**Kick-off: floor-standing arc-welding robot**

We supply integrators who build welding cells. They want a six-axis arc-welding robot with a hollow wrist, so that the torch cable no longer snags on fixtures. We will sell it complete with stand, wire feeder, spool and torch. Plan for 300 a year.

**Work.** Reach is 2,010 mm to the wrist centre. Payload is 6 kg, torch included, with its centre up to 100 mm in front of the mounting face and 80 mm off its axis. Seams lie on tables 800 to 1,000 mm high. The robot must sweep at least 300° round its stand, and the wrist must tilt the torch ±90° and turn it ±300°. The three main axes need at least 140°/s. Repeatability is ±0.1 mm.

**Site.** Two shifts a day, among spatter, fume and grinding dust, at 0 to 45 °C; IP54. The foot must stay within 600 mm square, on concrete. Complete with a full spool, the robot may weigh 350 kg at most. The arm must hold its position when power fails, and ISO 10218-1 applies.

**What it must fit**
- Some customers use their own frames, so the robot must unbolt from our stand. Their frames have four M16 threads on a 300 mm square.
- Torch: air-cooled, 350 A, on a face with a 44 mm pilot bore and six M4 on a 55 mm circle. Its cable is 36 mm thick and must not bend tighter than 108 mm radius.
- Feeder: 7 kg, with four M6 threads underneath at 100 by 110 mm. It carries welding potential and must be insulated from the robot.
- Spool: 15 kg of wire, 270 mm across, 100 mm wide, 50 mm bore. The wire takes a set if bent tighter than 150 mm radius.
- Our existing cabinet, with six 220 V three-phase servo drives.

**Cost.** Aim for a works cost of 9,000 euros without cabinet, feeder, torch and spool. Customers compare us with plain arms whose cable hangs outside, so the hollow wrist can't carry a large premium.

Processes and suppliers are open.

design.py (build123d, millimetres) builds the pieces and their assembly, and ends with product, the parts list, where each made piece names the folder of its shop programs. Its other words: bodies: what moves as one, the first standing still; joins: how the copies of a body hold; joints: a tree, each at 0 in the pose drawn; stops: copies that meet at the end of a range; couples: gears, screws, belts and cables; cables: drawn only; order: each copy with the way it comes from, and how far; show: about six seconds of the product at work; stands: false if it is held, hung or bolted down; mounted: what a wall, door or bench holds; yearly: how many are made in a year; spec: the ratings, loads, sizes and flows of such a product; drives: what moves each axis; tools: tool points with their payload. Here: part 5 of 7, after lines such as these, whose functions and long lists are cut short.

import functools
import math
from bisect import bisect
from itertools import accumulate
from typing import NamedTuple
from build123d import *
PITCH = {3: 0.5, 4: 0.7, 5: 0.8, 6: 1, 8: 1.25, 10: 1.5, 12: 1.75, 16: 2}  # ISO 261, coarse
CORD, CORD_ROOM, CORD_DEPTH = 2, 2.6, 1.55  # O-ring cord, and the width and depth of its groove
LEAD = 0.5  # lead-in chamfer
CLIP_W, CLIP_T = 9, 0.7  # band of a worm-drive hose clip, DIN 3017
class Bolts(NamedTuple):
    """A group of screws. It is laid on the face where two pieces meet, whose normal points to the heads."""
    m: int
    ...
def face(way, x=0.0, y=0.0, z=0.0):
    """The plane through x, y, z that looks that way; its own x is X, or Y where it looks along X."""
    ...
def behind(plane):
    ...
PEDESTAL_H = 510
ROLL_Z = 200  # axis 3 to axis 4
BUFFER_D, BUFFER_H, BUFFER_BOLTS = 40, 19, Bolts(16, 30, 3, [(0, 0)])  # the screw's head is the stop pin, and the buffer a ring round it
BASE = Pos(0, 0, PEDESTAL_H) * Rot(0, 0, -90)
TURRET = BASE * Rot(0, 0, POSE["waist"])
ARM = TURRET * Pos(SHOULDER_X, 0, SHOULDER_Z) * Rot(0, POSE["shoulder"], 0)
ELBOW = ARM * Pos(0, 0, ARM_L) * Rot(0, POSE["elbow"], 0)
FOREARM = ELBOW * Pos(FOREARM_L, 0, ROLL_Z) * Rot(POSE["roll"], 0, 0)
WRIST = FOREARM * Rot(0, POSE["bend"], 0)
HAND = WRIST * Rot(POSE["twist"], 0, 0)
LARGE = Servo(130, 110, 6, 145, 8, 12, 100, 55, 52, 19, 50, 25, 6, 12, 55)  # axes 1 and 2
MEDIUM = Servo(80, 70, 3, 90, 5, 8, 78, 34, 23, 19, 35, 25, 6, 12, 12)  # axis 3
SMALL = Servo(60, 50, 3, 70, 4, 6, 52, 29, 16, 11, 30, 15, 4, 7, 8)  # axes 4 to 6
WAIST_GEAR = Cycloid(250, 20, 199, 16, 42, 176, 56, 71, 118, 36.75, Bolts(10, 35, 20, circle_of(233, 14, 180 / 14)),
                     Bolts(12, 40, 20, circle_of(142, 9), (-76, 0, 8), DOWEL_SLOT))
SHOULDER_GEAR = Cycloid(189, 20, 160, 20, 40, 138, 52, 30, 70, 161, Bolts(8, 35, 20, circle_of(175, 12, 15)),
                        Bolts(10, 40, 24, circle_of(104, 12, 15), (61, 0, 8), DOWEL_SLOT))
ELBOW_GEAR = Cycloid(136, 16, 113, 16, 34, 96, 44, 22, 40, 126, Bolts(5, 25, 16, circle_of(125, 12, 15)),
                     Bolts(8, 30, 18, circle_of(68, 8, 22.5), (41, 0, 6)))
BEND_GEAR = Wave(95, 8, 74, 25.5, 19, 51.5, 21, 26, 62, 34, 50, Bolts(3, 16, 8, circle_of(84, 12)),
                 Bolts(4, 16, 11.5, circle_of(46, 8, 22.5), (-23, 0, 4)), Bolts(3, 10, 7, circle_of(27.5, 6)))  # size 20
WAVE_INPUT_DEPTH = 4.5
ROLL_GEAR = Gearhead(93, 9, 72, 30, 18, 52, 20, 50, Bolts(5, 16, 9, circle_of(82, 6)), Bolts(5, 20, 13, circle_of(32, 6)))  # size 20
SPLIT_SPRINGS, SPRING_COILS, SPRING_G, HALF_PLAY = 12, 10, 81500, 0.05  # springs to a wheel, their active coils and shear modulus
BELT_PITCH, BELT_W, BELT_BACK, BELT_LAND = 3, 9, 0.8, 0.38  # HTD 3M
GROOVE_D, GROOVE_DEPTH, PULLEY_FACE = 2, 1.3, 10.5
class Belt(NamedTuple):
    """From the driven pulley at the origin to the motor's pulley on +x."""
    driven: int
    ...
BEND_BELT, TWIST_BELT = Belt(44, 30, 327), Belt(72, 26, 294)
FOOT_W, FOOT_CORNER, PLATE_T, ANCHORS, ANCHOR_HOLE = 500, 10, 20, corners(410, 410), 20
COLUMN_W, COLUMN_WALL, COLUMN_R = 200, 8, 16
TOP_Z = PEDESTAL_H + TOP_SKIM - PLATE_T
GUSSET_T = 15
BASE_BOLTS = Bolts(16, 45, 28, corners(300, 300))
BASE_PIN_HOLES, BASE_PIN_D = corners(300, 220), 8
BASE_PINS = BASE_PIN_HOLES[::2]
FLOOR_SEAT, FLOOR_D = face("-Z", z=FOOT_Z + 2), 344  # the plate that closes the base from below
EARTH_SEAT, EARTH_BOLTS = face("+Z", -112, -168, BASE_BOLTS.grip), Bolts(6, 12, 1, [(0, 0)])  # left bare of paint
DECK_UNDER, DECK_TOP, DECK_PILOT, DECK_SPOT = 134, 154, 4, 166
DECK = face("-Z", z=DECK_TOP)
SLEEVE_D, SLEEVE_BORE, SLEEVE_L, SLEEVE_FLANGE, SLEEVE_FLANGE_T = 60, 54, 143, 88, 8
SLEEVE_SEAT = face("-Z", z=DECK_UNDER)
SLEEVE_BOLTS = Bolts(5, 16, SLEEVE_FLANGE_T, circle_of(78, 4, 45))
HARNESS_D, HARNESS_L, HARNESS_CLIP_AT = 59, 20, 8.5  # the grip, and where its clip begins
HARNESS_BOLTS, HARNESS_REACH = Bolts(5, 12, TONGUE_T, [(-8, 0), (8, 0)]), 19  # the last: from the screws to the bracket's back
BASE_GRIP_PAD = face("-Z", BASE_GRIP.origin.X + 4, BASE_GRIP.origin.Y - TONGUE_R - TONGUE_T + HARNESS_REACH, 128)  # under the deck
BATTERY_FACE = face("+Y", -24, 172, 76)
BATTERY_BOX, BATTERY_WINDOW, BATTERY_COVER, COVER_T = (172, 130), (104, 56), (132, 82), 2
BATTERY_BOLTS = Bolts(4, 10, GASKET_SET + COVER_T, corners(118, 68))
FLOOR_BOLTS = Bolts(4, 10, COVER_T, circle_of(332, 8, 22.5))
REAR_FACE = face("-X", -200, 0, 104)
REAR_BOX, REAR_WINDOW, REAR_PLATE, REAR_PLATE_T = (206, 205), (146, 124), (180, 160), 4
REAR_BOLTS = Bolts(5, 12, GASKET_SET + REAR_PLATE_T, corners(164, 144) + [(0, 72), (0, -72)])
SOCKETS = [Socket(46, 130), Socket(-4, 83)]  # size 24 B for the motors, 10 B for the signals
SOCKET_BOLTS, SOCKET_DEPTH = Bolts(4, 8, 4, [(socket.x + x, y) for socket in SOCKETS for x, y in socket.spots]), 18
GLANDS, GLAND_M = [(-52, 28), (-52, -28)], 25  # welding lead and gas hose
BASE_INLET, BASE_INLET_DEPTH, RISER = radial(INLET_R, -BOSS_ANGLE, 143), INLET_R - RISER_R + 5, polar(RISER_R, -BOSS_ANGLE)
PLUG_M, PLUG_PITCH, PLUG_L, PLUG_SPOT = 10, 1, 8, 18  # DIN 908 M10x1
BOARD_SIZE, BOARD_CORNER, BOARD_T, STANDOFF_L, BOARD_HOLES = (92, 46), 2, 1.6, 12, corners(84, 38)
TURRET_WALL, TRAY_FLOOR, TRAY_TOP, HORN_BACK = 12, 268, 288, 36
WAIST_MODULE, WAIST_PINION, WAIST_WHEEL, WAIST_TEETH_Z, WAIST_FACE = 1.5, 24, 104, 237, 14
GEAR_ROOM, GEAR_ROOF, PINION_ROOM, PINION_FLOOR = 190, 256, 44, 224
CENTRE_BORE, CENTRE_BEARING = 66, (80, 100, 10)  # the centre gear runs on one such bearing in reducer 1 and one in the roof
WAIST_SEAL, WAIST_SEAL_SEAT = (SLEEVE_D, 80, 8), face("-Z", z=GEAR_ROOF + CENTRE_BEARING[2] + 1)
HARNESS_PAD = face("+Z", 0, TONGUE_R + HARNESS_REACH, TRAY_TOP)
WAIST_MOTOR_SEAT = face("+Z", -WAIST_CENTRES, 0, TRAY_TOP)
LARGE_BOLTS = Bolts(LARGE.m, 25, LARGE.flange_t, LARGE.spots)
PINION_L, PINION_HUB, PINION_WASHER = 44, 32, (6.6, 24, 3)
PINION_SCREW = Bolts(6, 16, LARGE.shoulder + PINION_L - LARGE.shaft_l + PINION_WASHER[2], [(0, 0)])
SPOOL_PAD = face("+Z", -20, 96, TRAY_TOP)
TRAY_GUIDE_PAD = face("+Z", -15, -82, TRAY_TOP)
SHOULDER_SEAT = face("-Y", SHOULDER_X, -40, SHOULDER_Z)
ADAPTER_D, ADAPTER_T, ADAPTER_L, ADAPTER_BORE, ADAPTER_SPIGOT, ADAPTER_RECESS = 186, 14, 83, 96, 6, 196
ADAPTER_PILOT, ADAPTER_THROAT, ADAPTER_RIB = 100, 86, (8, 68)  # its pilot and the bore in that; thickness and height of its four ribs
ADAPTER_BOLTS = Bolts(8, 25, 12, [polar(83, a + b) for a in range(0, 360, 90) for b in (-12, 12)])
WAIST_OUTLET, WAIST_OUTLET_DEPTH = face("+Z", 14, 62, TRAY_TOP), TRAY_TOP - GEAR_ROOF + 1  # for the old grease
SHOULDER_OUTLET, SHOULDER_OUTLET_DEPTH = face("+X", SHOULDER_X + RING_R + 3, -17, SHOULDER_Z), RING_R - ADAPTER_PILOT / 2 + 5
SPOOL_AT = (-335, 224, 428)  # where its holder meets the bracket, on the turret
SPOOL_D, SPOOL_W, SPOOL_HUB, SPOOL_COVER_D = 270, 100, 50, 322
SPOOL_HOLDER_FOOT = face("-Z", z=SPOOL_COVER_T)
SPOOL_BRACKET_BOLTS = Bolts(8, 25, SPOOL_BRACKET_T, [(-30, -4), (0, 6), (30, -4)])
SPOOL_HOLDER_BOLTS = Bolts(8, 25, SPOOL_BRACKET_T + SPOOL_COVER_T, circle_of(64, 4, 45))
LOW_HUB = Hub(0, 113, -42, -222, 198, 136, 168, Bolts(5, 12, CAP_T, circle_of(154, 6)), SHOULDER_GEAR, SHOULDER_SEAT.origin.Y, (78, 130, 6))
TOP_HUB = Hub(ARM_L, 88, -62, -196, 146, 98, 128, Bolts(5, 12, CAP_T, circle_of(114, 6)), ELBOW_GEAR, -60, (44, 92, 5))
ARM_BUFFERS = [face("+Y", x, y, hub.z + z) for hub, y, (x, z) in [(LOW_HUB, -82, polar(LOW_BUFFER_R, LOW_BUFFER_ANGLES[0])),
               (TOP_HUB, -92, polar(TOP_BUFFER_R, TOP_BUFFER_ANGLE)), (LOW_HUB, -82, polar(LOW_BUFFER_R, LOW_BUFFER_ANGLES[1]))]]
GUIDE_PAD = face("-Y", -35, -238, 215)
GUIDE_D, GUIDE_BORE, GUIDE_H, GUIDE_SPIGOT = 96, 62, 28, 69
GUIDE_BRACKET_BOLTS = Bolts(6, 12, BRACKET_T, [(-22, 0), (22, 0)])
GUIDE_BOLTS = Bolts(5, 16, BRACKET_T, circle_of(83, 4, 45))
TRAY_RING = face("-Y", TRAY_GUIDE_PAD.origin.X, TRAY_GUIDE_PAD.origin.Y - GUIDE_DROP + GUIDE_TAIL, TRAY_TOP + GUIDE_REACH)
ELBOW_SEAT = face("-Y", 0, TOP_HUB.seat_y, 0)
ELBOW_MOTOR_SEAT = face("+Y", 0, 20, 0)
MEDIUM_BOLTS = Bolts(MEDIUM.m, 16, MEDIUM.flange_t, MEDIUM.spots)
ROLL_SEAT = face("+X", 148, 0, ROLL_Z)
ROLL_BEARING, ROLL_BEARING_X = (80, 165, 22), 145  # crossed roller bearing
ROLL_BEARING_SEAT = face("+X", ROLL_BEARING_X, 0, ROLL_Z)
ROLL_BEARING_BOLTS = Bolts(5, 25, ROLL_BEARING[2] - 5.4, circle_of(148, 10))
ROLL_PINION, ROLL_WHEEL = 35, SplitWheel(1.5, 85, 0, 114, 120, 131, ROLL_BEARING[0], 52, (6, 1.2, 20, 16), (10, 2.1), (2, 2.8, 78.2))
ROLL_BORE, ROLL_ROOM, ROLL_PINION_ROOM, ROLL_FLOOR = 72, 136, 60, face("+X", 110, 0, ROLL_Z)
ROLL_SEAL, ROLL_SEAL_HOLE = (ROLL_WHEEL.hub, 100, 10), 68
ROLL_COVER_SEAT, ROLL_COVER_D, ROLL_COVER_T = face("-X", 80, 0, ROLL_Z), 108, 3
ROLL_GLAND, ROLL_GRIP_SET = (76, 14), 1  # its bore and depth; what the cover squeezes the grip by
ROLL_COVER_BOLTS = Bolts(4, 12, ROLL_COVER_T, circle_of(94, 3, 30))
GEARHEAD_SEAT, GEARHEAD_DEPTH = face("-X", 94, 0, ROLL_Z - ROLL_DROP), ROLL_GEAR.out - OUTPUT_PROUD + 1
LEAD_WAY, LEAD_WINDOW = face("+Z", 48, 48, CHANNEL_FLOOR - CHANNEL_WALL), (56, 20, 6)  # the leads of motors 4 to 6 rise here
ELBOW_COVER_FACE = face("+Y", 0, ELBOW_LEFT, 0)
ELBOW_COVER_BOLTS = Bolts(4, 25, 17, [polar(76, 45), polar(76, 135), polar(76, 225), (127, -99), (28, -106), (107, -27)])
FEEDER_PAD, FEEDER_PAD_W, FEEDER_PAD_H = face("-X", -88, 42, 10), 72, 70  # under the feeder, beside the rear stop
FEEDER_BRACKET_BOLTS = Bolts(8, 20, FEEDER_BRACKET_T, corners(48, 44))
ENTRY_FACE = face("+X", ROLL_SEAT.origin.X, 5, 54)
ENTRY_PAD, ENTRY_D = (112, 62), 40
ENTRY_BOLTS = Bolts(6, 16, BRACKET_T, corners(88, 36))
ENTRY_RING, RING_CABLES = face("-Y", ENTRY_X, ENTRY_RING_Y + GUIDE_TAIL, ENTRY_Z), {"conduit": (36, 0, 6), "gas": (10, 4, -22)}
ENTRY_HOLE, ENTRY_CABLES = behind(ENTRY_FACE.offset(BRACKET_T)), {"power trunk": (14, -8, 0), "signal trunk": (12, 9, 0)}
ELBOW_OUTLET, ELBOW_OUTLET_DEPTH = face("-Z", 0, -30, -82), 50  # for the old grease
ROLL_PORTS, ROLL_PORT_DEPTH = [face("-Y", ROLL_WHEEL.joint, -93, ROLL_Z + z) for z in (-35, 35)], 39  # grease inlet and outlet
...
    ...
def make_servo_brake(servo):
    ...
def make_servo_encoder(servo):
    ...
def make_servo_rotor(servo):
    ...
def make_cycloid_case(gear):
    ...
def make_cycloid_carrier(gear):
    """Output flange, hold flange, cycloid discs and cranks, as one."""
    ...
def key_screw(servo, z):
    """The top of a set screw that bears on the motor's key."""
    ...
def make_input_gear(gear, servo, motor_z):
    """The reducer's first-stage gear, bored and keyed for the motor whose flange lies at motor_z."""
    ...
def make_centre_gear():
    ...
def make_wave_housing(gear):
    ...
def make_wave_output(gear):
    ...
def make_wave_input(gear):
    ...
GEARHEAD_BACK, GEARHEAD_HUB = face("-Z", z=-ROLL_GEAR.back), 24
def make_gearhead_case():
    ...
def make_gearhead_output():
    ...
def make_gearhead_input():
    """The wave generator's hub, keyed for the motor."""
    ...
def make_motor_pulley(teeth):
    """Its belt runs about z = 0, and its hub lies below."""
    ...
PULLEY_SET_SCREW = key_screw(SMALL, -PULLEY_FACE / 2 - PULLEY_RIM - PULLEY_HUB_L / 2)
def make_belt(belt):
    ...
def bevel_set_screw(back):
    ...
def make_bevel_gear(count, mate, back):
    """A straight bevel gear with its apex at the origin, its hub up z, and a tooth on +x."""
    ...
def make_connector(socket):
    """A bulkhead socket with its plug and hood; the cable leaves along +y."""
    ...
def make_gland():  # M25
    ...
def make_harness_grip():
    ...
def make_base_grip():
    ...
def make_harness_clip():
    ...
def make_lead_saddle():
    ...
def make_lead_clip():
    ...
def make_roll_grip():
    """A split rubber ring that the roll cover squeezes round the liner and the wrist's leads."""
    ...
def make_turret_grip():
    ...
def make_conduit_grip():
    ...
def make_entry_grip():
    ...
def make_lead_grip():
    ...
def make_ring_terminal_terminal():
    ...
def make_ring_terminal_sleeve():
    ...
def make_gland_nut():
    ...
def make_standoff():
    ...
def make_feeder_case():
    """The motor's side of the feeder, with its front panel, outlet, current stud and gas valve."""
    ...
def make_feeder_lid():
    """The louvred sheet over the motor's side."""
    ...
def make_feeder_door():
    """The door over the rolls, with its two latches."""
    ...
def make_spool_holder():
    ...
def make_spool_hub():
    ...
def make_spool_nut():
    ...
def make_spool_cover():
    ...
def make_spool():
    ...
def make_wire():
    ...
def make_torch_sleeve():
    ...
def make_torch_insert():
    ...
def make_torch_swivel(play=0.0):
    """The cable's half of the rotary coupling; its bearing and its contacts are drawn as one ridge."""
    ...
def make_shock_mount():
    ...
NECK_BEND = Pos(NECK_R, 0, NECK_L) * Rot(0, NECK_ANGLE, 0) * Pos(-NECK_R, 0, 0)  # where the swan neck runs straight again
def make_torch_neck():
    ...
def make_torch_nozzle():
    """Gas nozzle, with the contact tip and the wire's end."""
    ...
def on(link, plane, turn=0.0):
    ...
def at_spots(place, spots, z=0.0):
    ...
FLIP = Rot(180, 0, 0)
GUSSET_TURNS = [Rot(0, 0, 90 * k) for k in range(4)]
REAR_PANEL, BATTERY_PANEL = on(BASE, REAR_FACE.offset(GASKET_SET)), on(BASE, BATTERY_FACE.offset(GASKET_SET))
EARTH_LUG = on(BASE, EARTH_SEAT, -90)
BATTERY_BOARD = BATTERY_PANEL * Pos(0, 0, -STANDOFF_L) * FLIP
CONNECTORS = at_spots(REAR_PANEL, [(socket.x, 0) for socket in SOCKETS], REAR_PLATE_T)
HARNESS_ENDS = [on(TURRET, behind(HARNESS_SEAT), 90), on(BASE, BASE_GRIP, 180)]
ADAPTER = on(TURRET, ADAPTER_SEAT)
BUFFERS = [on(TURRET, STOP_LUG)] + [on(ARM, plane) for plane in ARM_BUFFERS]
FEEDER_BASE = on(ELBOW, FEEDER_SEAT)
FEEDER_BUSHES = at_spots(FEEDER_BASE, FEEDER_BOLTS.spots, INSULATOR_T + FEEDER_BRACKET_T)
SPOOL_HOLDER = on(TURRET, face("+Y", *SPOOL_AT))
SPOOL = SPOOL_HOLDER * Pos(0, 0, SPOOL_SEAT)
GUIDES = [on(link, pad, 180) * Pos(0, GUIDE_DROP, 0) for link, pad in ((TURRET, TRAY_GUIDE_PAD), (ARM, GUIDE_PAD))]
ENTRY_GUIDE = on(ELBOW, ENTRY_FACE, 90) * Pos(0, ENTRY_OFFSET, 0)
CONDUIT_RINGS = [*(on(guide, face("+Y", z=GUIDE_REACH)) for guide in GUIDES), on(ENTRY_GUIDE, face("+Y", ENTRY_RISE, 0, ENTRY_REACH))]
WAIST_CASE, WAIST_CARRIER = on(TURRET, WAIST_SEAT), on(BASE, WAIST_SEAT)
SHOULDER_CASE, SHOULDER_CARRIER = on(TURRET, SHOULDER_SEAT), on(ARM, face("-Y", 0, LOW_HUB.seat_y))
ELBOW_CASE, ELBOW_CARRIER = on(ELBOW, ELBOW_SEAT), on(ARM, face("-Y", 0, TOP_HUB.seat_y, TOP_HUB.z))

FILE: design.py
WAIST_MOTOR, SHOULDER_MOTOR, ELBOW_MOTOR = on(TURRET, WAIST_MOTOR_SEAT) * FLIP, ADAPTER * Pos(0, 0, ADAPTER_L) * FLIP, on(ELBOW, ELBOW_MOTOR_SEAT) * FLIP
LARGE_MOTORS = [WAIST_MOTOR, SHOULDER_MOTOR]
SHOULDER_MOTOR_Z, ELBOW_MOTOR_Z = SHOULDER_SEAT.origin.Y - ADAPTER_L, ELBOW_SEAT.origin.Y - ELBOW_MOTOR_SEAT.origin.Y
SHOULDER_SET_SCREW, ELBOW_SET_SCREW = key_screw(LARGE, SHOULDER_MOTOR_Z + 0.6 * LARGE.shaft_l), key_screw(MEDIUM, ELBOW_MOTOR_Z + 0.6 * MEDIUM.shaft_l)
WAIST_PINION_END, CENTRE_BEARING_SEAT = WAIST_MOTOR * Pos(0, 0, LARGE.shoulder + PINION_L), TURRET * Pos(0, 0, GEAR_ROOF)

# Axis 4: a small motor on a gearhead, whose pinion drives the hollow wheel.
ROLL_CASE, ROLL_AXIS = on(ELBOW, behind(GEARHEAD_SEAT)), on(ELBOW, face("+X", z=ROLL_Z))
ROLL_MOTOR, ROLL_OUTPUT = ROLL_CASE * Pos(0, 0, -ROLL_GEAR.back) * Rot(0, 0, 90), ROLL_CASE * Rot(0, 0, 90)
ROLL_PINION_AXIS, ROLL_NOSE = ROLL_OUTPUT * Pos(0, 0, -GEARHEAD_SEAT.origin.X), on(ELBOW, ROLL_SEAT)
ROLL_FLANGE = on(FOREARM, ROOT.offset(-ROLL_FLANGE_T))
ROLL_INNER_RING = ROLL_FLANGE * Pos(0, 0, -ROLL_BEARING[2])
ROLL_WHEEL_AXIS = ROLL_INNER_RING * Pos(0, 0, -ROLL_BEARING_X) * Rot(0, 0, ROLL_WHEEL_TURN)


# Axes 5 and 6: a belt from a small motor. A stage's frame has the driven pulley at its origin, the motor toward x and the motor's shaft along z.
class Stage(NamedTuple):
    belt: Belt
    frame: Location
    reach: float  # from the motor's flange to the belt
    hub_out: bool

    @property
    def driven(self):
        return self.frame * Rot(0, 0, self.belt.phases[0])

    @property
    def rotor(self):
        return self.frame * Pos(self.belt.span, 0, -self.reach) * Rot(0, 0, self.belt.phases[1])

    @property
    def pulley(self):
        return self.rotor * Pos(0, 0, self.reach) * Rot(180 * self.hub_out, 0, 0)


BEND_STAGE = Stage(BEND_BELT, on(FOREARM, face("-Y", 0, BEND_BELT_Y), 180), SIDE.origin.Y - BEND_BELT_Y, True)
TWIST_STAGE = Stage(TWIST_BELT, on(FOREARM, face("-Y", 0, TWIST_BELT_Y), 180), SIDE.origin.Y - TWIST_BELT_Y, False)
STAGES = [BEND_STAGE, TWIST_STAGE]
MOTOR_PLATES = [on(FOREARM, BEND_MOTOR_SEAT), on(FOREARM, TWIST_MOTOR_SEAT)]
SMALL_STATORS, SMALL_ROTORS = [ROLL_MOTOR, *MOTOR_PLATES], [ROLL_MOTOR, *(stage.rotor for stage in STAGES)]
BEND_CASE, BEND_OUTPUT = on(FOREARM, BEND_SEAT), on(WRIST, BEND_SEAT)
BEND_PULLEY = BEND_STAGE.driven * Pos(0, 0, -PULLEY_FACE / 2)
BEND_INPUT = BEND_PULLEY * FLIP * Pos(0, 0, -BEND_GEAR.tail)

# The train of axis 6. The cross shaft's flat and key face a gap of the large bevel gear, and the pulley's grooves are clocked to its belt.
CROSS_SHAFT = on(WRIST, face("-Y", 0, PINION_Y), CROSS_TURN)
TWIST_PULLEY = CROSS_SHAFT * Pos(0, 0, CROSS_HUB)
CROSS_BEARINGS = [CROSS_SHAFT * Pos(0, 0, z) for z in (CROSS_SEAT, CROSS_SHOULDER)]
PINION_SHAFT = on(WRIST, face("+X", 0, PINION_Y), 180)
PINION_SEATS = [PINION_SHAFT * Pos(0, 0, x) for x in PINION_BEARINGS]
WRIST_AXIS, HAND_AXIS, TOOL = on(WRIST, face("+X")), on(HAND, face("+X")), on(HAND, TOOL_FACE)
SPINDLE = HAND_AXIS * Rot(0, 0, SPINDLE_TURN)
TORCH_NECK = TOOL * Rot(0, 0, TORCH_TURN)
NOZZLE = TORCH_NECK * NECK_BEND * Pos(0, 0, NECK_END)

# Cap screws are of class 12.9. All screws are set with thread locker, which also seals those that pass through the base's panels.
# The wrist screws' heads are bedded in flange sealant. Feeder screws are tightened to 6 N m, tool screws to 3 N m, torch screws to 2 N m.
SCREWS = {  # name: the screws, and each face that they are laid on with the body that carries it
    "Base screw": (BASE_BOLTS, ("base", BASE)),
    "Sleeve screw": (SLEEVE_BOLTS, ("base", on(BASE, SLEEVE_SEAT))),
    "Deck screw": (WAIST_GEAR.output, ("base", on(BASE, DECK))),
    "Harness screw": (HARNESS_BOLTS, ("turret", on(TURRET, HARNESS_PAD)), ("base", on(BASE, BASE_GRIP_PAD))),
    "Floor screw": (FLOOR_BOLTS, ("base", on(BASE, FLOOR_SEAT))),
    "Earth screw": (EARTH_BOLTS, ("base", EARTH_LUG)),
    "Connector plate screw": (REAR_BOLTS, ("base", on(BASE, REAR_FACE))),
    "Connector screw": (SOCKET_BOLTS, ("base", REAR_PANEL * Pos(0, 0, REAR_PLATE_T))),
    "Battery cover screw": (BATTERY_BOLTS, ("base", on(BASE, BATTERY_FACE))),
    "Standoff screw": (Bolts(3, 6, COVER_T, BOARD_HOLES), ("base", BATTERY_PANEL)),
    "Board screw": (Bolts(3, 6, BOARD_T, BOARD_HOLES), ("base", BATTERY_BOARD)),
    "Waist case screw": (WAIST_GEAR.case, ("turret", WAIST_CASE)),
    "Large motor screw": (LARGE_BOLTS, ("turret", WAIST_MOTOR * FLIP), ("turret", SHOULDER_MOTOR * FLIP)),
    "Pinion screw": (PINION_SCREW, ("waist rotor", WAIST_MOTOR * Pos(0, 0, LARGE.shaft_l))),
    "Shoulder case screw": (SHOULDER_GEAR.case, ("turret", SHOULDER_CASE)),
    "Adapter screw": (ADAPTER_BOLTS, ("turret", ADAPTER)),
    "Buffer screw": (BUFFER_BOLTS, *zip(("turret", *["lower arm"] * len(ARM_BUFFERS)), BUFFERS)),
    "Spool bracket screw": (SPOOL_BRACKET_BOLTS, ("turret", on(TURRET, SPOOL_PAD))),
    "Spool holder screw": (SPOOL_HOLDER_BOLTS, ("turret", on(SPOOL_HOLDER, SPOOL_HOLDER_FOOT))),
    "Shoulder hub screw": (SHOULDER_GEAR.output, ("lower arm", on(ARM, LOW_HUB.web))),
    "Elbow hub screw": (ELBOW_GEAR.output, ("lower arm", on(ARM, TOP_HUB.web))),
    "Shoulder cap screw": (LOW_HUB.cap_bolts, ("lower arm", on(ARM, LOW_HUB.cap_face))),
    "Elbow cap screw": (TOP_HUB.cap_bolts, ("lower arm", on(ARM, TOP_HUB.cap_face))),
    "Guide bracket screw": (GUIDE_BRACKET_BOLTS, ("turret", on(TURRET, TRAY_GUIDE_PAD)), ("lower arm", on(ARM, GUIDE_PAD))),
    "Ring screw": (GUIDE_BOLTS, *zip(("turret", "lower arm", "elbow"), (place * FLIP for place in CONDUIT_RINGS))),
    "Elbow case screw": (ELBOW_GEAR.case, ("elbow", ELBOW_CASE)),
    "Medium motor screw": (MEDIUM_BOLTS, ("elbow", ELBOW_MOTOR * FLIP)),
    "Elbow cover screw": (ELBOW_COVER_BOLTS, ("elbow", on(ELBOW, ELBOW_COVER_FACE))),
    "Entry screw": (ENTRY_BOLTS, ("elbow", on(ELBOW, ENTRY_FACE))),
    "Feeder bracket screw": (FEEDER_BRACKET_BOLTS, ("elbow", on(ELBOW, FEEDER_PAD))),
    "Feeder screw": (FEEDER_BOLTS, ("elbow", FEEDER_BASE)),
    "Feeder lid screw": (FEEDER_LID_BOLTS, ("elbow", on(ELBOW, FEEDER_SIDE))),
    "Roll case screw": (ROLL_GEAR.case, ("elbow", on(ELBOW, GEARHEAD_SEAT))),
    "Roll pinion screw": (ROLL_GEAR.output, ("roll pinion", on(ROLL_PINION_AXIS, ROLL_PINION_FACE))),
    "Roll bearing screw": (ROLL_BEARING_BOLTS, ("elbow", on(ELBOW, ROLL_BEARING_SEAT))),
    "Nose screw": (NOSE_BOLTS, ("elbow", ROLL_NOSE)),
    "Roll cover screw": (ROLL_COVER_BOLTS, ("elbow", on(ELBOW, ROLL_COVER_SEAT))),
    "Small motor screw": (SMALL_BOLTS, *zip(("elbow", "forearm", "forearm"), (place * FLIP for place in SMALL_STATORS))),
    "Motor plate screw": (MOTOR_PLATE_BOLTS, *(("forearm", place) for place in MOTOR_PLATES)),
    "Roll flange screw": (ROLL_FLANGE_BOLTS, ("forearm", ROLL_INNER_RING)),
    "Root screw": (ROOT_BOLTS, ("forearm", on(FOREARM, ROOT))),
    "Lap screw": (LAP_BOLTS, ("forearm", on(FOREARM, LAP))),
    "Side cover screw": (SIDE_COVER_BOLTS, ("forearm", on(FOREARM, SIDE))),
    "Bend case screw": (BEND_GEAR.case, ("forearm", BEND_CASE)),
    "Bend pulley screw": (BEND_GEAR.input, ("bend input", BEND_PULLEY)),
    "Cross shaft screw": (CROSS_SCREW, ("cross shaft", CROSS_SHAFT * Pos(0, 0, CROSS_END))),
    "Wrist screw": (WRIST_BOLTS, ("wrist", on(WRIST, WRIST_FACE))),
    "Wrist cap screw": (WRIST_CAP_BOLTS, ("wrist", on(WRIST, CAP_SEAT))),
    "Spindle screw": (SPINDLE_BOLTS, ("hand", on(HAND, SPINDLE_END))),
    "Tool screw": (TOOL_BOLTS, ("hand", TOOL)),
    "Torch screw": (TORCH_BOLTS, *(("hand", on(TOOL, plane)) for plane in TORCH_SCREWS)),
}
BUTTON_HEADS = {"Floor screw", "Connector plate screw", "Battery cover screw", "Standoff screw", "Shoulder cap screw", "Elbow cap screw",
                "Cross shaft screw", "Torch screw", "Feeder lid screw"}


def screw_places(name):
    bolts, *faces = SCREWS[name]
    return [spot for _, place in faces for spot in at_spots(place, bolts.spots, bolts.grip)]


def screws(name):
    bolts = SCREWS[name][0]
    screw = (make_button_screw if name in BUTTON_HEADS else make_screw)(bolts.m, bolts.length)
    return [place * screw for place in screw_places(name)]


def wheel_springs(wheel, axis):
    return [axis * place * Pos(wheel.spring_r, wheel.spring[3] / 2, wheel.joint) * Rot(90, 0, 0) * make_wheel_spring(wheel) for place in wheel.pockets(-1)[0]]


def dowel_of(name):
    bolts, (_, place) = SCREWS[name]
    return at_spots(place, [bolts.pin[:2]], -bolts.pin[2])


DOWELS = {  # name: diameter, places, and the piece that it is pressed into
    "Base dowel": (BASE_PIN_D, at_spots(BASE, BASE_PINS, -BASE_PIN_D), "Top plate"),
    "Waist dowel": (WAIST_GEAR.output.pin[2], dowel_of("Deck screw"), "Waist carrier"),
    "Shoulder dowel": (SHOULDER_GEAR.output.pin[2], dowel_of("Shoulder hub screw"), "Shoulder carrier"),
    "Elbow dowel": (ELBOW_GEAR.output.pin[2], dowel_of("Elbow hub screw"), "Elbow carrier"),
    "Root dowel": (ROOT_BOLTS.pin[2], dowel_of("Root screw"), "Roll flange"),
    "Lap dowel": (LAP_PIN_D, at_spots(on(FOREARM, LAP), LAP_PINS, -LAP_PIN_D), "Bend housing"),
    "Wrist dowel": (WRIST_BOLTS.pin[2], dowel_of("Wrist screw"), "Bend output"),
    "Tool dowel": (TOOL_BOLTS.pin[2], dowel_of("Tool screw"), "Tool flange"),
    "Torch dowel": (TORCH_PIN[2], at_spots(TOOL, [TORCH_PIN[:2]], TORCH_ADAPTER_L - TORCH_PIN[2]), "Torch adapter"),
}
O_RINGS = {  # name: bore, and the faces that its grooves are sunk in
    "Sleeve O-ring": (SLEEVE_D, [on(BASE, SLEEVE_SEAT)]),
    "Waist carrier O-ring": (WAIST_GEAR.seal, [on(BASE, DECK)]),
    "Waist case O-ring": (WAIST_GEAR.body, [WAIST_CASE]),
    "Large pilot O-ring": (LARGE.pilot, [WAIST_MOTOR * FLIP, SHOULDER_MOTOR * FLIP]),
    "Adapter O-ring": (ADAPTER_PILOT, [ADAPTER]),
    "Shoulder case O-ring": (SHOULDER_GEAR.body, [SHOULDER_CASE]),
    "Shoulder carrier O-ring": (SHOULDER_GEAR.seal, [on(ARM, LOW_HUB.web)]),
    "Elbow case O-ring": (ELBOW_GEAR.body, [ELBOW_CASE]),
    "Elbow carrier O-ring": (ELBOW_GEAR.seal, [on(ARM, TOP_HUB.web)]),
    "Medium pilot O-ring": (MEDIUM.pilot, [ELBOW_MOTOR * FLIP]),
    "Roll case O-ring": (ROLL_GEAR.body, [on(ELBOW, GEARHEAD_SEAT)]),
    "Liner O-ring": (round(LINER_GROOVE[0]), [ROLL_AXIS * Pos(0, 0, (sum(LINER_GROOVE[1:]) + CORD_DEPTH) / 2)]),
    "Wrist O-ring": (WRIST_RING, [on(WRIST, behind(WRIST_FACE))]),
}
SET_SCREWS = [on(SHOULDER_CASE, SHOULDER_SET_SCREW), on(ELBOW_CASE, ELBOW_SET_SCREW), *(on(stage.pulley, PULLEY_SET_SCREW) for stage in STAGES),
              on(CROSS_SHAFT, bevel_set_screw(BEVEL_SMALL_BACK)), on(PINION_SHAFT, bevel_set_screw(BEVEL_LARGE_BACK))]
# Each gear room has a grease inlet and an outlet; reducers 1 to 3 lie between the two, so that the new grease drives out the old.
PLUGS = [on(link, plane) for link, planes in ((BASE, [BASE_INLET]), (TURRET, [WAIST_OUTLET, SHOULDER_OUTLET]), (ARM, [LOW_HUB.ring_seat, TOP_HUB.ring_seat]),
                                              (ELBOW, [ELBOW_OUTLET, *ROLL_PORTS]), (WRIST, [WRIST_INLET, WRIST_OUTLET])) for plane in planes]


def dowels(name):
    return [place * make_dowel(DOWELS[name][0]) for place in DOWELS[name][1]]


def o_rings(name):
    return [place * Pos(0, 0, -CORD_DEPTH / 2) * make_o_ring(O_RINGS[name][0]) for place in O_RINGS[name][1]]


if __name__ == "__main__":
    assembly = Compound(children=[
        Location() * make_foot_plate(),  # Foot plate-1
        Pos(0, 0, PLATE_T) * make_column(),  # Column-1
        BASE * Pos(0, 0, TOP_Z - PEDESTAL_H) * make_top_plate(),  # Top plate-1
        *[on(turn, face("-Y", COLUMN_W / 2, GUSSET_T / 2, PLATE_T)) * make_foot_gusset() for turn in GUSSET_TURNS],  # Foot gusset
        *[on(turn, face("+Y", COLUMN_W / 2, -GUSSET_T / 2, TOP_Z)) * make_top_gusset() for turn in GUSSET_TURNS],  # Top gusset
        *[Pos(x, y, 0) * make_anchor() for x, y in ANCHORS],  # Anchor
        BASE * make_base(),  # Base-1
        BASE * Pos(0, 0, DECK_UNDER) * make_cable_sleeve(),  # Cable sleeve-1
        HARNESS_ENDS[0] * make_harness_grip(),  # Harness grip-1
        HARNESS_ENDS[1] * make_base_grip(),  # Base grip-1
        on(TURRET, HARNESS_PAD, 180) * Pos(0, HARNESS_REACH, 0) * make_harness_bracket(),  # Harness bracket-1
        on(BASE, BASE_GRIP_PAD) * Pos(0, HARNESS_REACH, 0) * make_harness_hanger(),  # Harness hanger-1
        *[place * Pos(0, 0, HARNESS_CLIP_AT) * make_harness_clip() for place in HARNESS_ENDS],  # Harness clip
        on(BASE, FLOOR_SEAT) * make_floor_plate(),  # Floor plate-1
        EARTH_LUG * make_ring_terminal_terminal(),  # Earth lug-1
        EARTH_LUG * make_ring_terminal_sleeve(),  # Earth lug sleeve-1
        on(BASE, REAR_FACE) * make_connector_gasket(),  # Connector gasket-1
        on(BASE, BATTERY_FACE) * make_battery_gasket(),  # Battery gasket-1
        REAR_PANEL * make_connector_plate(),  # Connector plate-1
        CONNECTORS[0] * make_connector(SOCKETS[0]),  # Motor connector-1
        CONNECTORS[1] * make_connector(SOCKETS[1]),  # Connector-1
        *[place * make_gland() for place in at_spots(REAR_PANEL, GLANDS, REAR_PLATE_T)],  # Gland
        *[place * make_gland_nut() for place in at_spots(REAR_PANEL, GLANDS)],  # Gland nut
        BATTERY_PANEL * make_battery_cover(),  # Battery cover-1
        *[place * make_standoff() for place in at_spots(BATTERY_BOARD, BOARD_HOLES, -STANDOFF_L)],  # Standoff
        BATTERY_BOARD * make_battery_board(),  # Battery board-1
        WAIST_CARRIER * make_cycloid_carrier(WAIST_GEAR),  # Waist carrier-1
        WAIST_CASE * make_cycloid_case(WAIST_GEAR),  # Waist case-1
        WAIST_CASE * Rot(0, 0, 180 / WAIST_WHEEL) * make_centre_gear(),  # Centre gear-1
        TURRET * make_turret(),  # Turret-1
        CENTRE_BEARING_SEAT * make_bearing_inner(CENTRE_BEARING),  # Centre bearing inner-1
        CENTRE_BEARING_SEAT * make_bearing_outer(CENTRE_BEARING),  # Centre bearing outer-1
        on(TURRET, WAIST_SEAL_SEAT.offset(-WAIST_SEAL[2] - LEAD)) * make_shaft_seal(WAIST_SEAL),  # Waist seal-1
        WAIST_PINION_END * FLIP * make_waist_pinion(),  # Waist pinion-1
        WAIST_PINION_END * make_washer(PINION_WASHER),  # Pinion washer-1
        *[place * make_servo_stator(LARGE) for place in LARGE_MOTORS],  # Large stator
        *[place * make_servo_brake(LARGE) for place in LARGE_MOTORS],  # Large brake
        *[place * make_servo_encoder(LARGE) for place in LARGE_MOTORS],  # Large encoder
        *[place * make_servo_rotor(LARGE) for place in LARGE_MOTORS],  # Large rotor
        ADAPTER * make_motor_adapter(),  # Motor adapter-1
        SHOULDER_CASE * make_cycloid_case(SHOULDER_GEAR),  # Shoulder case-1
        SHOULDER_CARRIER * make_cycloid_carrier(SHOULDER_GEAR),  # Shoulder carrier-1
        SHOULDER_CASE * make_input_gear(SHOULDER_GEAR, LARGE, SHOULDER_MOTOR_Z),  # Shoulder input gear-1
        *[place * make_buffer() for place in BUFFERS],  # Buffer
        TURRET * Pos(SPOOL_PAD.origin.X, SPOOL_AT[1], TRAY_TOP) * make_spool_bracket(),  # Spool bracket-1
        SPOOL_HOLDER * make_spool_holder(),  # Spool holder-1
        SPOOL_HOLDER * make_spool_hub(),  # Spool hub-1
        SPOOL_HOLDER * make_spool_cover(),  # Spool cover-1
        SPOOL * make_spool(),  # Spool-1
        SPOOL * make_wire(),  # Wire-1
        SPOOL * Pos(0, 0, SPOOL_W) * make_spool_nut(),  # Spool nut-1
        ARM * make_lower_arm(),  # Lower arm-1
        on(ARM, LOW_HUB.ring_seat) * make_shoulder_clamp_ring(),  # Shoulder clamp ring-1
        on(ARM, TOP_HUB.ring_seat) * make_elbow_clamp_ring(),  # Elbow clamp ring-1
        on(ARM, LOW_HUB.cap_face) * make_shoulder_cap(),  # Shoulder cap-1
        on(ARM, TOP_HUB.cap_face) * make_elbow_cap(),  # Elbow cap-1
        *[place * make_guide_bracket() for place in GUIDES],  # Guide bracket
        ENTRY_GUIDE * make_entry_bracket(),  # Entry bracket-1
        on(TURRET, TRAY_RING) * make_turret_grip(),  # Turret grip-1
        on(ELBOW, ENTRY_RING) * make_conduit_grip(),  # Conduit grip-1
        on(ELBOW, ENTRY_HOLE) * make_entry_grip(),  # Entry grip-1
        on(ELBOW, LEAD_WAY) * make_lead_grip(),  # Lead grip-1
        *[place * make_conduit_ring() for place in CONDUIT_RINGS],  # Conduit ring
        ELBOW * make_elbow_housing(),  # Elbow housing-1
        on(ELBOW, ELBOW_COVER_FACE) * make_elbow_cover(),  # Elbow cover-1
        ELBOW_CASE * make_cycloid_case(ELBOW_GEAR),  # Elbow case-1
        ELBOW_CARRIER * make_cycloid_carrier(ELBOW_GEAR),  # Elbow carrier-1
        ELBOW_CASE * make_input_gear(ELBOW_GEAR, MEDIUM, ELBOW_MOTOR_Z),  # Elbow input gear-1
        ELBOW_MOTOR * make_servo_stator(MEDIUM),  # Medium stator-1
        ELBOW_MOTOR * make_servo_brake(MEDIUM),  # Medium brake-1
        ELBOW_MOTOR * make_servo_encoder(MEDIUM),  # Medium encoder-1
        ELBOW_MOTOR * make_servo_rotor(MEDIUM),  # Medium rotor-1
        on(ELBOW, FEEDER_PAD, 180) * Pos(0, SHELF_DROP, 0) * make_feeder_bracket(),  # Feeder bracket-1
        FEEDER_BASE * make_feeder_insulator(),  # Feeder insulator-1
        *[place * make_feeder_bush() for place in FEEDER_BUSHES],  # Feeder bush
        *[place * Pos(0, 0, BUSH[3]) * make_washer(FEEDER_WASHER) for place in FEEDER_BUSHES],  # Feeder washer
        ELBOW * make_feeder_case(),  # Feeder case-1
        ELBOW * make_feeder_lid(),  # Feeder lid-1
        ELBOW * make_feeder_door(),  # Feeder door-1
        ROLL_CASE * make_gearhead_case(),  # Roll case-1

        ROLL_OUTPUT * make_gearhead_output(),  # Roll output-1
        ROLL_MOTOR * Pos(0, 0, ROLL_GEAR.back) * make_gearhead_input(),  # Roll input-1
        ROLL_PINION_AXIS * make_roll_pinion(),  # Roll pinion-1
        ROLL_WHEEL_AXIS * make_roll_wheel(),  # Roll wheel-1
        ROLL_WHEEL_AXIS * Rot(0, 0, -ROLL_WHEEL.turn) * make_roll_half_wheel(),  # Roll half wheel-1
        *wheel_springs(ROLL_WHEEL, ROLL_WHEEL_AXIS),  # Roll spring
        ROLL_WHEEL_AXIS * make_snap_ring(ROLL_WHEEL),  # Roll snap ring-1
        on(ELBOW, ROLL_FLOOR.offset(-ROLL_SEAL[2] - LEAD)) * make_shaft_seal(ROLL_SEAL),  # Roll seal-1
        ROLL_INNER_RING * make_roll_bearing(outer=False),  # Roll bearing inner-1
        on(ELBOW, ROLL_BEARING_SEAT) * make_roll_bearing(outer=True),  # Roll bearing outer-1
        ROLL_NOSE * make_roll_nose(),  # Roll nose-1
        ROLL_FLANGE * make_roll_flange(),  # Roll flange-1
        ROLL_AXIS * make_roll_liner(),  # Roll liner-1
        ROLL_AXIS * Pos(0, 0, ROLL_COVER_SEAT.origin.X - ROLL_GRIP_SET) * make_roll_grip(),  # Roll grip-1
        on(ELBOW, ROLL_COVER_SEAT) * make_roll_cover(),  # Roll cover-1
        ROLL_WHEEL_AXIS * Pos(0, 0, ROLL_WHEEL_BACK) * make_roll_sleeve(),  # Roll sleeve-1
        *[place * make_motor_plate() for place in MOTOR_PLATES],  # Motor plate
        *[place * make_servo_stator(SMALL) for place in SMALL_STATORS],  # Small stator
        *[place * make_servo_brake(SMALL) for place in SMALL_STATORS],  # Small brake
        *[place * make_servo_encoder(SMALL) for place in SMALL_STATORS],  # Small encoder
        *[place * make_servo_rotor(SMALL) for place in SMALL_ROTORS],  # Small rotor
        BEND_STAGE.pulley * make_motor_pulley(BEND_BELT.driver),  # Bend motor pulley-1
        TWIST_STAGE.pulley * make_motor_pulley(TWIST_BELT.driver),  # Twist motor pulley-1
        BEND_STAGE.frame * make_belt(BEND_BELT),  # Bend belt-1
        TWIST_STAGE.frame * make_belt(TWIST_BELT),  # Twist belt-1
        FOREARM * make_forearm(),  # Forearm-1
        FOREARM * make_guide_tube(),  # Guide tube-1
        FOREARM * make_mouth_trim(),  # Mouth trim-1
        on(FOREARM, SADDLE) * make_lead_saddle(),  # Lead saddle-1
        on(FOREARM, SADDLE.offset((SADDLE_L - CLIP_W) / 2)) * make_lead_clip(),  # Lead clip-1
        on(FOREARM, face("+X", LAP_START, SIDE.origin.Y + LAP_GASKET[0] / 2)) * make_lap_gasket(),  # Lap gasket-1
        FOREARM * make_bend_housing(),  # Bend housing-1
        on(FOREARM, SIDE) * make_side_cover(),  # Side cover-1
        BEND_CASE * make_wave_housing(BEND_GEAR),  # Bend case-1
        BEND_OUTPUT * make_wave_output(BEND_GEAR),  # Bend output-1
        BEND_INPUT * make_wave_input(BEND_GEAR),  # Bend input-1
        BEND_PULLEY * make_bend_pulley(),  # Bend pulley-1
        CROSS_SHAFT * make_cross_shaft(),  # Cross shaft-1
        CROSS_SHAFT * make_cross_key(),  # Cross key-1
        CROSS_BEARINGS[0] * make_bearing_inner(B6801),  # Cross bearing inner-1
        CROSS_BEARINGS[0] * make_bearing_outer(B6801),  # Cross bearing outer-1
        CROSS_BEARINGS[1] * FLIP * make_shaft_seal(CROSS_SEAL),  # Cross seal-1
        CROSS_BEARINGS[1] * make_bearing_inner(B6900),  # Pulley bearing inner-1
        CROSS_BEARINGS[1] * make_bearing_outer(B6900),  # Pulley bearing outer-1
        TWIST_PULLEY * make_twist_pulley(),  # Twist pulley-1
        TWIST_PULLEY * Pos(0, 0, TWIST_PULLEY_SEAT) * make_washer(CROSS_WASHER),  # Cross washer-1
        CROSS_SHAFT * Pos(0, 0, BEVEL_SMALL_BACK) * make_washer(CROSS_SHIM),  # Cross shim-1
        CROSS_SHAFT * make_bevel_gear(BEVEL_SMALL, BEVEL_LARGE, BEVEL_SMALL_BACK),  # Small bevel gear-1
        PINION_SHAFT * make_bevel_gear(BEVEL_LARGE, BEVEL_SMALL, BEVEL_LARGE_BACK),  # Large bevel gear-1
        WRIST * make_wrist_body(),  # Wrist body-1
        PINION_SHAFT * make_twist_pinion(),  # Twist pinion-1
        *[place * make_bearing_inner(B698) for place in PINION_SEATS],  # Pinion bearing inner
        *[place * make_bearing_outer(B698) for place in PINION_SEATS],  # Pinion bearing outer
        PINION_SHAFT * Pos(0, 0, BEVEL_LARGE_BACK) * make_washer(BEVEL_SHIM),  # Bevel shim-1
        PINION_SEATS[0] * Pos(0, 0, B698[2]) * make_washer(INNER_SPACER),  # Inner spacer-1
        PINION_SEATS[0] * Pos(0, 0, B698[2]) * make_washer(OUTER_SPACER),  # Outer spacer-1
        SPINDLE * make_twist_spindle(),  # Twist spindle-1
        SPINDLE * Rot(0, 0, -TWIST_WHEEL.turn) * make_twist_half_wheel(),  # Twist half wheel-1
        *wheel_springs(TWIST_WHEEL, SPINDLE),  # Twist spring
        SPINDLE * make_snap_ring(TWIST_WHEEL),  # Twist snap ring-1
        HAND_AXIS * Pos(0, 0, ROLLER_X) * make_roller_ring(outer=False),  # Roller bearing inner-1
        WRIST_AXIS * Pos(0, 0, ROLLER_X) * make_roller_ring(outer=True),  # Roller bearing outer-1
        WRIST_AXIS * make_wrist_cap(),  # Wrist cap-1
        on(WRIST, face("-X", SEAL_X + FLANGE_SEAL[2])) * make_shaft_seal(FLANGE_SEAL),  # Flange seal-1
        WRIST_AXIS * Pos(0, 0, SPINDLE_SEAL_X) * make_shaft_seal(SPINDLE_SEAL),  # Spindle seal-1
        WRIST_AXIS * make_wrist_liner(),  # Wrist liner-1
        HAND_AXIS * make_tool_flange(),  # Tool flange-1
        TOOL * make_torch_adapter(),  # Torch adapter-1
        *[place * make_torch_sleeve() for place in at_spots(TOOL, TOOL_BOLTS.spots)],  # Torch sleeve
        *[on(TOOL, plane.offset(-INSERT_SUNK)) * make_torch_insert() for plane in TORCH_SCREWS],  # Torch insert
        TOOL * make_shock_mount(),  # Shock mount-1
        TOOL * make_torch_swivel(),  # Torch swivel-1
        TORCH_NECK * make_torch_neck(),  # Torch neck-1
        NOZZLE * make_torch_nozzle(),  # Torch nozzle-1
        *[place * make_set_screw(SET_SCREW_M, SET_SCREW_L) for place in SET_SCREWS],  # Set screw
        *[place * make_screw_plug() for place in PLUGS],  # Screw plug
        *screws("Base screw"),  # Base screw
        *screws("Sleeve screw"),  # Sleeve screw
        *screws("Deck screw"),  # Deck screw
        *screws("Floor screw"),  # Floor screw
        *screws("Earth screw"),  # Earth screw
        *screws("Connector plate screw"),  # Connector plate screw
        *screws("Connector screw"),  # Connector screw
        *screws("Battery cover screw"),  # Battery cover screw
        *screws("Standoff screw"),  # Standoff screw
        *screws("Board screw"),  # Board screw
        *screws("Waist case screw"),  # Waist case screw
        *screws("Large motor screw"),  # Large motor screw
        *screws("Pinion screw"),  # Pinion screw
        *screws("Shoulder case screw"),  # Shoulder case screw
        *screws("Adapter screw"),  # Adapter screw
        *screws("Buffer screw"),  # Buffer screw
        *screws("Spool bracket screw"),  # Spool bracket screw
        *screws("Spool holder screw"),  # Spool holder screw
        *screws("Shoulder hub screw"),  # Shoulder hub screw
        *screws("Elbow hub screw"),  # Elbow hub screw
        *screws("Shoulder cap screw"),  # Shoulder cap screw
        *screws("Elbow cap screw"),  # Elbow cap screw
        *screws("Guide bracket screw"),  # Guide bracket screw
        *screws("Ring screw"),  # Ring screw
        *screws("Elbow case screw"),  # Elbow case screw
        *screws("Medium motor screw"),  # Medium motor screw
        *screws("Elbow cover screw"),  # Elbow cover screw
        *screws("Entry screw"),  # Entry screw
        *screws("Feeder bracket screw"),  # Feeder bracket screw
        *screws("Feeder screw"),  # Feeder screw
        *screws("Feeder lid screw"),  # Feeder lid screw
        *screws("Roll case screw"),  # Roll case screw
        *screws("Nose screw"),  # Nose screw
        *screws("Roll bearing screw"),  # Roll bearing screw
        *screws("Roll pinion screw"),  # Roll pinion screw
        *screws("Small motor screw"),  # Small motor screw
        *screws("Motor plate screw"),  # Motor plate screw
        *screws("Roll flange screw"),  # Roll flange screw
        *screws("Root screw"),  # Root screw
        *screws("Lap screw"),  # Lap screw
        *screws("Side cover screw"),  # Side cover screw
        *screws("Bend case screw"),  # Bend case screw
        *screws("Bend pulley screw"),  # Bend pulley screw
        *screws("Cross shaft screw"),  # Cross shaft screw
        *screws("Wrist screw"),  # Wrist screw
        *screws("Wrist cap screw"),  # Wrist cap screw
        *screws("Spindle screw"),  # Spindle screw
        *screws("Tool screw"),  # Tool screw
        *screws("Torch screw"),  # Torch screw
        *screws("Harness screw"),  # Harness screw
        *screws("Roll cover screw"),  # Roll cover screw
        *dowels("Base dowel"),  # Base dowel
        *dowels("Waist dowel"),  # Waist dowel
        *dowels("Shoulder dowel"),  # Shoulder dowel
        *dowels("Elbow dowel"),  # Elbow dowel
        *dowels("Root dowel"),  # Root dowel
        *dowels("Lap dowel"),  # Lap dowel
        *dowels("Wrist dowel"),  # Wrist dowel
        *dowels("Tool dowel"),  # Tool dowel
        *dowels("Torch dowel"),  # Torch dowel
        *o_rings("Sleeve O-ring"),  # Sleeve O-ring
        *o_rings("Waist carrier O-ring"),  # Waist carrier O-ring
        *o_rings("Waist case O-ring"),  # Waist case O-ring
        *o_rings("Large pilot O-ring"),  # Large pilot O-ring
        *o_rings("Adapter O-ring"),  # Adapter O-ring
        *o_rings("Shoulder case O-ring"),  # Shoulder case O-ring
        *o_rings("Shoulder carrier O-ring"),  # Shoulder carrier O-ring
        *o_rings("Elbow case O-ring"),  # Elbow case O-ring
        *o_rings("Elbow carrier O-ring"),  # Elbow carrier O-ring
        *o_rings("Medium pilot O-ring"),  # Medium pilot O-ring
        *o_rings("Roll case O-ring"),  # Roll case O-ring
        *o_rings("Liner O-ring"),  # Liner O-ring
        *o_rings("Wrist O-ring"),  # Wrist O-ring
    ])


# ================================================================ the product
WHITE, BLACK, STEEL, IRON, CAST_ALU, BAR_ALU = "#e9e9e6 paint", "#17181a paint", "mild steel S235", "ductile iron", "aluminium A356", "aluminium 6061-T6"
MADE = {  # name: material, finish
    "Foot plate": (STEEL, BLACK), "Column": (STEEL, BLACK), "Top plate": (STEEL, BLACK), "Foot gusset": (STEEL, BLACK), "Top gusset": (STEEL, BLACK),
    "Base": (IRON, WHITE), "Cable sleeve": ("steel C45", "steel"), "Connector plate": (STEEL, WHITE), "Battery cover": (STEEL, "#8d9494 paint"),
    "Battery board": ("FR4", "green plastic"),
    "Turret": (IRON, WHITE), "Waist pinion": ("case-hardening steel 16MnCr5", "steel"), "Motor adapter": (CAST_ALU, WHITE),
    "Spool bracket": (STEEL, "#b4b5b0 paint"),
    "Lower arm": (CAST_ALU, WHITE), "Shoulder cap": (BAR_ALU, WHITE), "Elbow cap": (BAR_ALU, WHITE), "Guide bracket": (STEEL, "#3a3c40 paint"),
    "Entry bracket": (STEEL, "#a9aaa8 paint"),
    "Conduit ring": ("acetal (POM)", "black plastic"), "Elbow housing": (CAST_ALU, WHITE), "Elbow cover": (CAST_ALU, WHITE), "Feeder bracket": (STEEL, WHITE),
    "Shoulder clamp ring": ("structural steel S355", "zinc steel"), "Elbow clamp ring": ("structural steel S355", "zinc steel"),
    "Feeder insulator": ("acetal (POM)", "black plastic"), "Guide tube": ("aluminium 6063-T6", "black anodised aluminium"),
    **{name: ("alloy steel 42CrMo4", "steel") for name in ("Roll pinion", "Roll wheel", "Roll half wheel", "Twist half wheel")},
    "Roll nose": (BAR_ALU, WHITE), "Roll flange": (BAR_ALU, "aluminium"),
    "Roll liner": ("acetal (POM)", "white plastic"),
    "Motor plate": (STEEL, "zinc steel"), "Forearm": (CAST_ALU, WHITE), "Bend housing": (CAST_ALU, WHITE), "Side cover": (CAST_ALU, WHITE),
    "Bend pulley": (BAR_ALU, "aluminium"),
    "Cross shaft": ("alloy steel 42CrMo4", "steel"), "Twist pulley": (BAR_ALU, "aluminium"), "Wrist body": (CAST_ALU, WHITE),
    "Twist pinion": ("case-hardening steel 16MnCr5", "steel"),
    "Twist spindle": ("alloy steel 42CrMo4", "steel"), "Wrist cap": (BAR_ALU, WHITE), "Tool flange": ("steel C45", "blackened steel"),
    "Torch adapter": ("phenolic laminate", "black plastic"),
    "Floor plate": (STEEL, WHITE), "Connector gasket": ("rubber NBR", "black rubber"), "Battery gasket": ("rubber NBR", "black rubber"),
    **{name: (STEEL, "zinc steel") for name in ("Harness bracket", "Harness hanger", "Roll cover")},
    "Roll sleeve": ("aluminium 6063-T6", "black anodised aluminium"), "Wrist liner": ("acetal (POM)", "black plastic"), "Lap gasket": ("rubber NBR", "black rubber"),
}


def thread(plane, d, start, end, pitch=None, male=False, spot=(0, 0)):
    ends = [list(plane.from_local_coords((*spot, z))) for z in (start, end)]
    return {"male": male, "d": d, "pitch": pitch or PITCH[d], "from": ends[0], "to": ends[1]}


def threads(plane, bolts, depth=None):
    return [thread(plane, bolts.m, 0, -(depth or bolts.depth), spot=spot) for spot in bolts.spots]


def bought(name, grams, finish="steel", material="steel", **more):
    return {"bought": name, "grams": grams, "finish": finish, "material": material, **more}


def servo_parts(size, name, grams, **rotor):
    return {f"{size} stator": bought(name, grams[0], BLACK), f"{size} brake": bought(name, grams[1], BLACK),
            f"{size} encoder": bought(name, grams[2], "black plastic", "PA6"), f"{size} rotor": bought(name, grams[3], **rotor)}


def cycloid_parts(axis, gear, name, grams):
    return {f"{axis} case": bought(name, grams[0], "blackened steel"),
            f"{axis} carrier": bought(name, grams[1], threads=threads(Plane.XY.offset(gear.out), gear.output))}


def wave_parts(axis, gear, name, grams):
    return {f"{axis} case": bought(name, grams[0]),
            f"{axis} output": bought(name, grams[1], threads=threads(Plane.XY.offset(gear.out), gear.output, 1.5 * gear.output.m)),
            f"{axis} input": bought(name, grams[2], threads=threads(face("-Z", z=gear.tail), gear.input, WAVE_INPUT_DEPTH))}


def belt_parts(axis, belt, grams):
    return {f"{axis} belt": bought(f"timing belt HTD 3M, {BELT_W} wide, endless, {belt.teeth * BELT_PITCH} long, {belt.teeth} teeth",
                                   round(0.07 * belt.teeth), "black rubber", "rubber"),
            f"{axis} motor pulley": bought(f"timing pulley HTD 3M, {belt.driver} teeth, flanged, bore {SMALL.shaft} with keyway", grams, "aluminium",
                                           "aluminium", threads=set_thread(PULLEY_SET_SCREW))}


def split_wheel_parts(axis, wheel, grams):
    (outside, wire, free, _), t = wheel.spring, wheel.ring[0]
    return {f"{axis} spring": bought(f"compression spring {wire} x {outside} x {free} free length, {SPRING_COILS} active coils, {wheel.rate:.1f} N/mm, ground ends",
                                     grams[0], material="spring steel"),
            f"{axis} snap ring": bought(f"circlip without lugs, snap ring SW {wheel.hub} x {t}", grams[1], "blackened steel", "spring steel", flexible=True)}


def set_thread(plane):
    return [thread(plane, SET_SCREW_M, 0, 0.5 - SET_SCREW_L)]


REDUCER_1 = "cycloidal reducer, hollow, size 100, 36.75 to 1, 980 N m, with its 104-tooth centre gear"
REDUCER_2 = "cycloidal reducer, size 100, 161 to 1, 1000 N m, with its input gear"
REDUCER_3 = "cycloidal reducer, size 25, 126 to 1, 245 N m, with its input gear"
REDUCER_4 = "strain wave reducer, sealed gearhead 20 for a 60 flange motor, 50 to 1, 25 N m"
FEEDER, TORCH = "robot wire feeder, four rolls, 42 V 100 W, with gas valve", "air-cooled MIG robot torch 350 A, 45 degree neck, shock sensor mount with cable swivel"
HOLDER, WIRE = "wire spool holder with friction brake and M8 brass inserts", "MIG wire 1.2 mm, 15 kg, on a 270 spool"
ROLLER_BEARING, BEVEL_PAIR = "crossed roller bearing 60 x 76 x 8", "bevel gear pair, module 1, 16 and 24 teeth, bore 8, hardened and lapped"
ROLL_BEARING_NAME, CENTRE_BEARING_NAME = "crossed roller bearing 80 x 165 x 22, with mounting holes and seals", "ball bearing 6816, 80 x 100 x 10"
PULLEY_BEARING = "ball bearing 6900-2RS, 10 x 22 x 6, sealed and greased for life"
GLAND, EARTH_TERMINAL = "cable gland M25, for 9 to 17, with seal and lock nut", "crimp ring terminal M6, yellow, 4-6 mm2"
PAINTED_OVER = {"Lap screw", "Root screw", "Nose screw", "Adapter screw", "Shoulder cap screw", "Elbow cap screw"}
BOUGHT = {
    "Anchor": bought("wedge anchor M16 with nut and washer", 180, "zinc steel"),
    "Motor connector": bought("modular heavy-duty connector 24 B, 3 modules of 4 contacts 40 A and 3 of 12 contacts 10 A 250 V, keyed, with socket, gasket, "
                              "plug and hood", 780, "#8a8d90 paint", "aluminium"),
    "Connector": bought("heavy-duty connector 10 B, 42 contacts, 10 A 250 V, keyed, with socket, gasket, plug and hood", 420, "#8a8d90 paint", "aluminium"),
    "Gland": bought(GLAND, 25, "black plastic", "PA6", threads=[thread(Plane.XY, GLAND_M, 0, -12, 1.5, True)]),
    "Gland nut": bought(GLAND, 4, "black plastic", "PA6", threads=[thread(Plane.XY, GLAND_M, 0, -5, 1.5)]),
    **{f"{name} grip": bought(f"split multi-hole cable grommet {size}, with strain relief", grams, "black rubber", "rubber NBR")
       for name, size, grams in [("Harness", SLEEVE_BORE, 60), ("Base", HARNESS_D, 48), ("Turret", GUIDE_BORE, 70), ("Conduit", GUIDE_BORE, 80),
                                 ("Entry", ENTRY_D, 22), ("Lead", "56 x 20", 12), ("Roll", f"{ROLL_GLAND[0]} x {LINER_D}", 33)]},
    "Lead saddle": bought(f"slit rubber cable saddle for four leads on a {LINER_D} tube", 8, "black rubber", "rubber NBR"),
    **{f"{name} clip": bought(f"worm-drive hose clip DIN 3017, 50 to 70 x {CLIP_W}", 20, material="stainless steel", flexible=True) for name in ("Harness", "Lead")},
    "Earth lug": bought(EARTH_TERMINAL, 1.87, "tin", "copper, tinned"), "Earth lug sleeve": bought(EARTH_TERMINAL, 0.19, "#d9c22e plastic", "pvc"),
    "Standoff": bought(f"hexagon standoff M3 x {STANDOFF_L}, tapped through", 2, "brass", "brass", threads=[thread(Plane.XY, 3, 0, STANDOFF_L)]),
    "Screw plug": bought("screw plug DIN 908 M10x1", 6, WHITE, threads=[thread(Plane.XY, PLUG_M, 0, -PLUG_L, PLUG_PITCH, True)]),
    "Buffer": bought("polyurethane buffer ring 40 x 19, on a steel bush for an M16 head", 35, "#d8cf8a plastic", "TPU"),
    "Feeder bush": bought("insulating shoulder bush of glass-epoxy laminate for M6, 9 x 7.5, flange 24 x 2", 2, "#b9c49a plastic", "FR4"),
    "Feeder washer": bought("thick washer 6.6 x 24 x 3", 10, "zinc steel"),
    "Mouth trim": bought("rubber edge trim with sealing lip, 210 long", 14, "black rubber", "rubber EPDM"),
    **servo_parts("Large", "AC servo motor 2 kW, 130 flange, 6.4 N m, 3000 rpm (5000 most), IP65, thermal protector, 24 V brake, 23-bit absolute encoder",
                  (4300, 1700, 500, 1900), threads=threads(Plane.XY.offset(LARGE.shaft_l), PINION_SCREW)),
    **servo_parts("Medium", "AC servo motor 750 W, 80 flange, 2.4 N m, 3000 rpm (6000 most), IP65, thermal protector, 24 V brake, 23-bit absolute encoder",
                  (1600, 650, 150, 700)),
    **servo_parts("Small", "AC servo motor 200 W, 60 flange, 0.64 N m, 3000 rpm (6000 most), IP65, thermal protector, 24 V brake, 23-bit absolute encoder",
                  (620, 350, 80, 250)),
    **cycloid_parts("Waist", WAIST_GEAR, REDUCER_1, (6300, 13200)), "Centre gear": bought(REDUCER_1, 2200),
    "Centre bearing inner": bought(CENTRE_BEARING_NAME, 70), "Centre bearing outer": bought(CENTRE_BEARING_NAME, 80),
    **cycloid_parts("Shoulder", SHOULDER_GEAR, REDUCER_2, (4700, 8600)), "Shoulder input gear": bought(REDUCER_2, 600, threads=set_thread(SHOULDER_SET_SCREW)),
    **cycloid_parts("Elbow", ELBOW_GEAR, REDUCER_3, (1500, 2300)), "Elbow input gear": bought(REDUCER_3, 300, threads=set_thread(ELBOW_SET_SCREW)),
    "Roll case": bought(REDUCER_4, 1150, threads=threads(GEARHEAD_BACK, SMALL_BOLTS)), "Roll input": bought(REDUCER_4, 90),
    "Roll output": bought(REDUCER_4, 260, threads=threads(Plane.XY.offset(ROLL_GEAR.out), ROLL_GEAR.output)),
    "Roll bearing inner": bought(ROLL_BEARING_NAME, 1121), "Roll bearing outer": bought(ROLL_BEARING_NAME, 1479),
    **split_wheel_parts("Roll", ROLL_WHEEL, (1.6, 11)), **split_wheel_parts("Twist", TWIST_WHEEL, (0.2, 4)),
    **wave_parts("Bend", BEND_GEAR, "strain wave reducer, sealed hollow unit 20 with raised output, 50 to 1, 25 N m, bore 21", (938, 276, 120)),
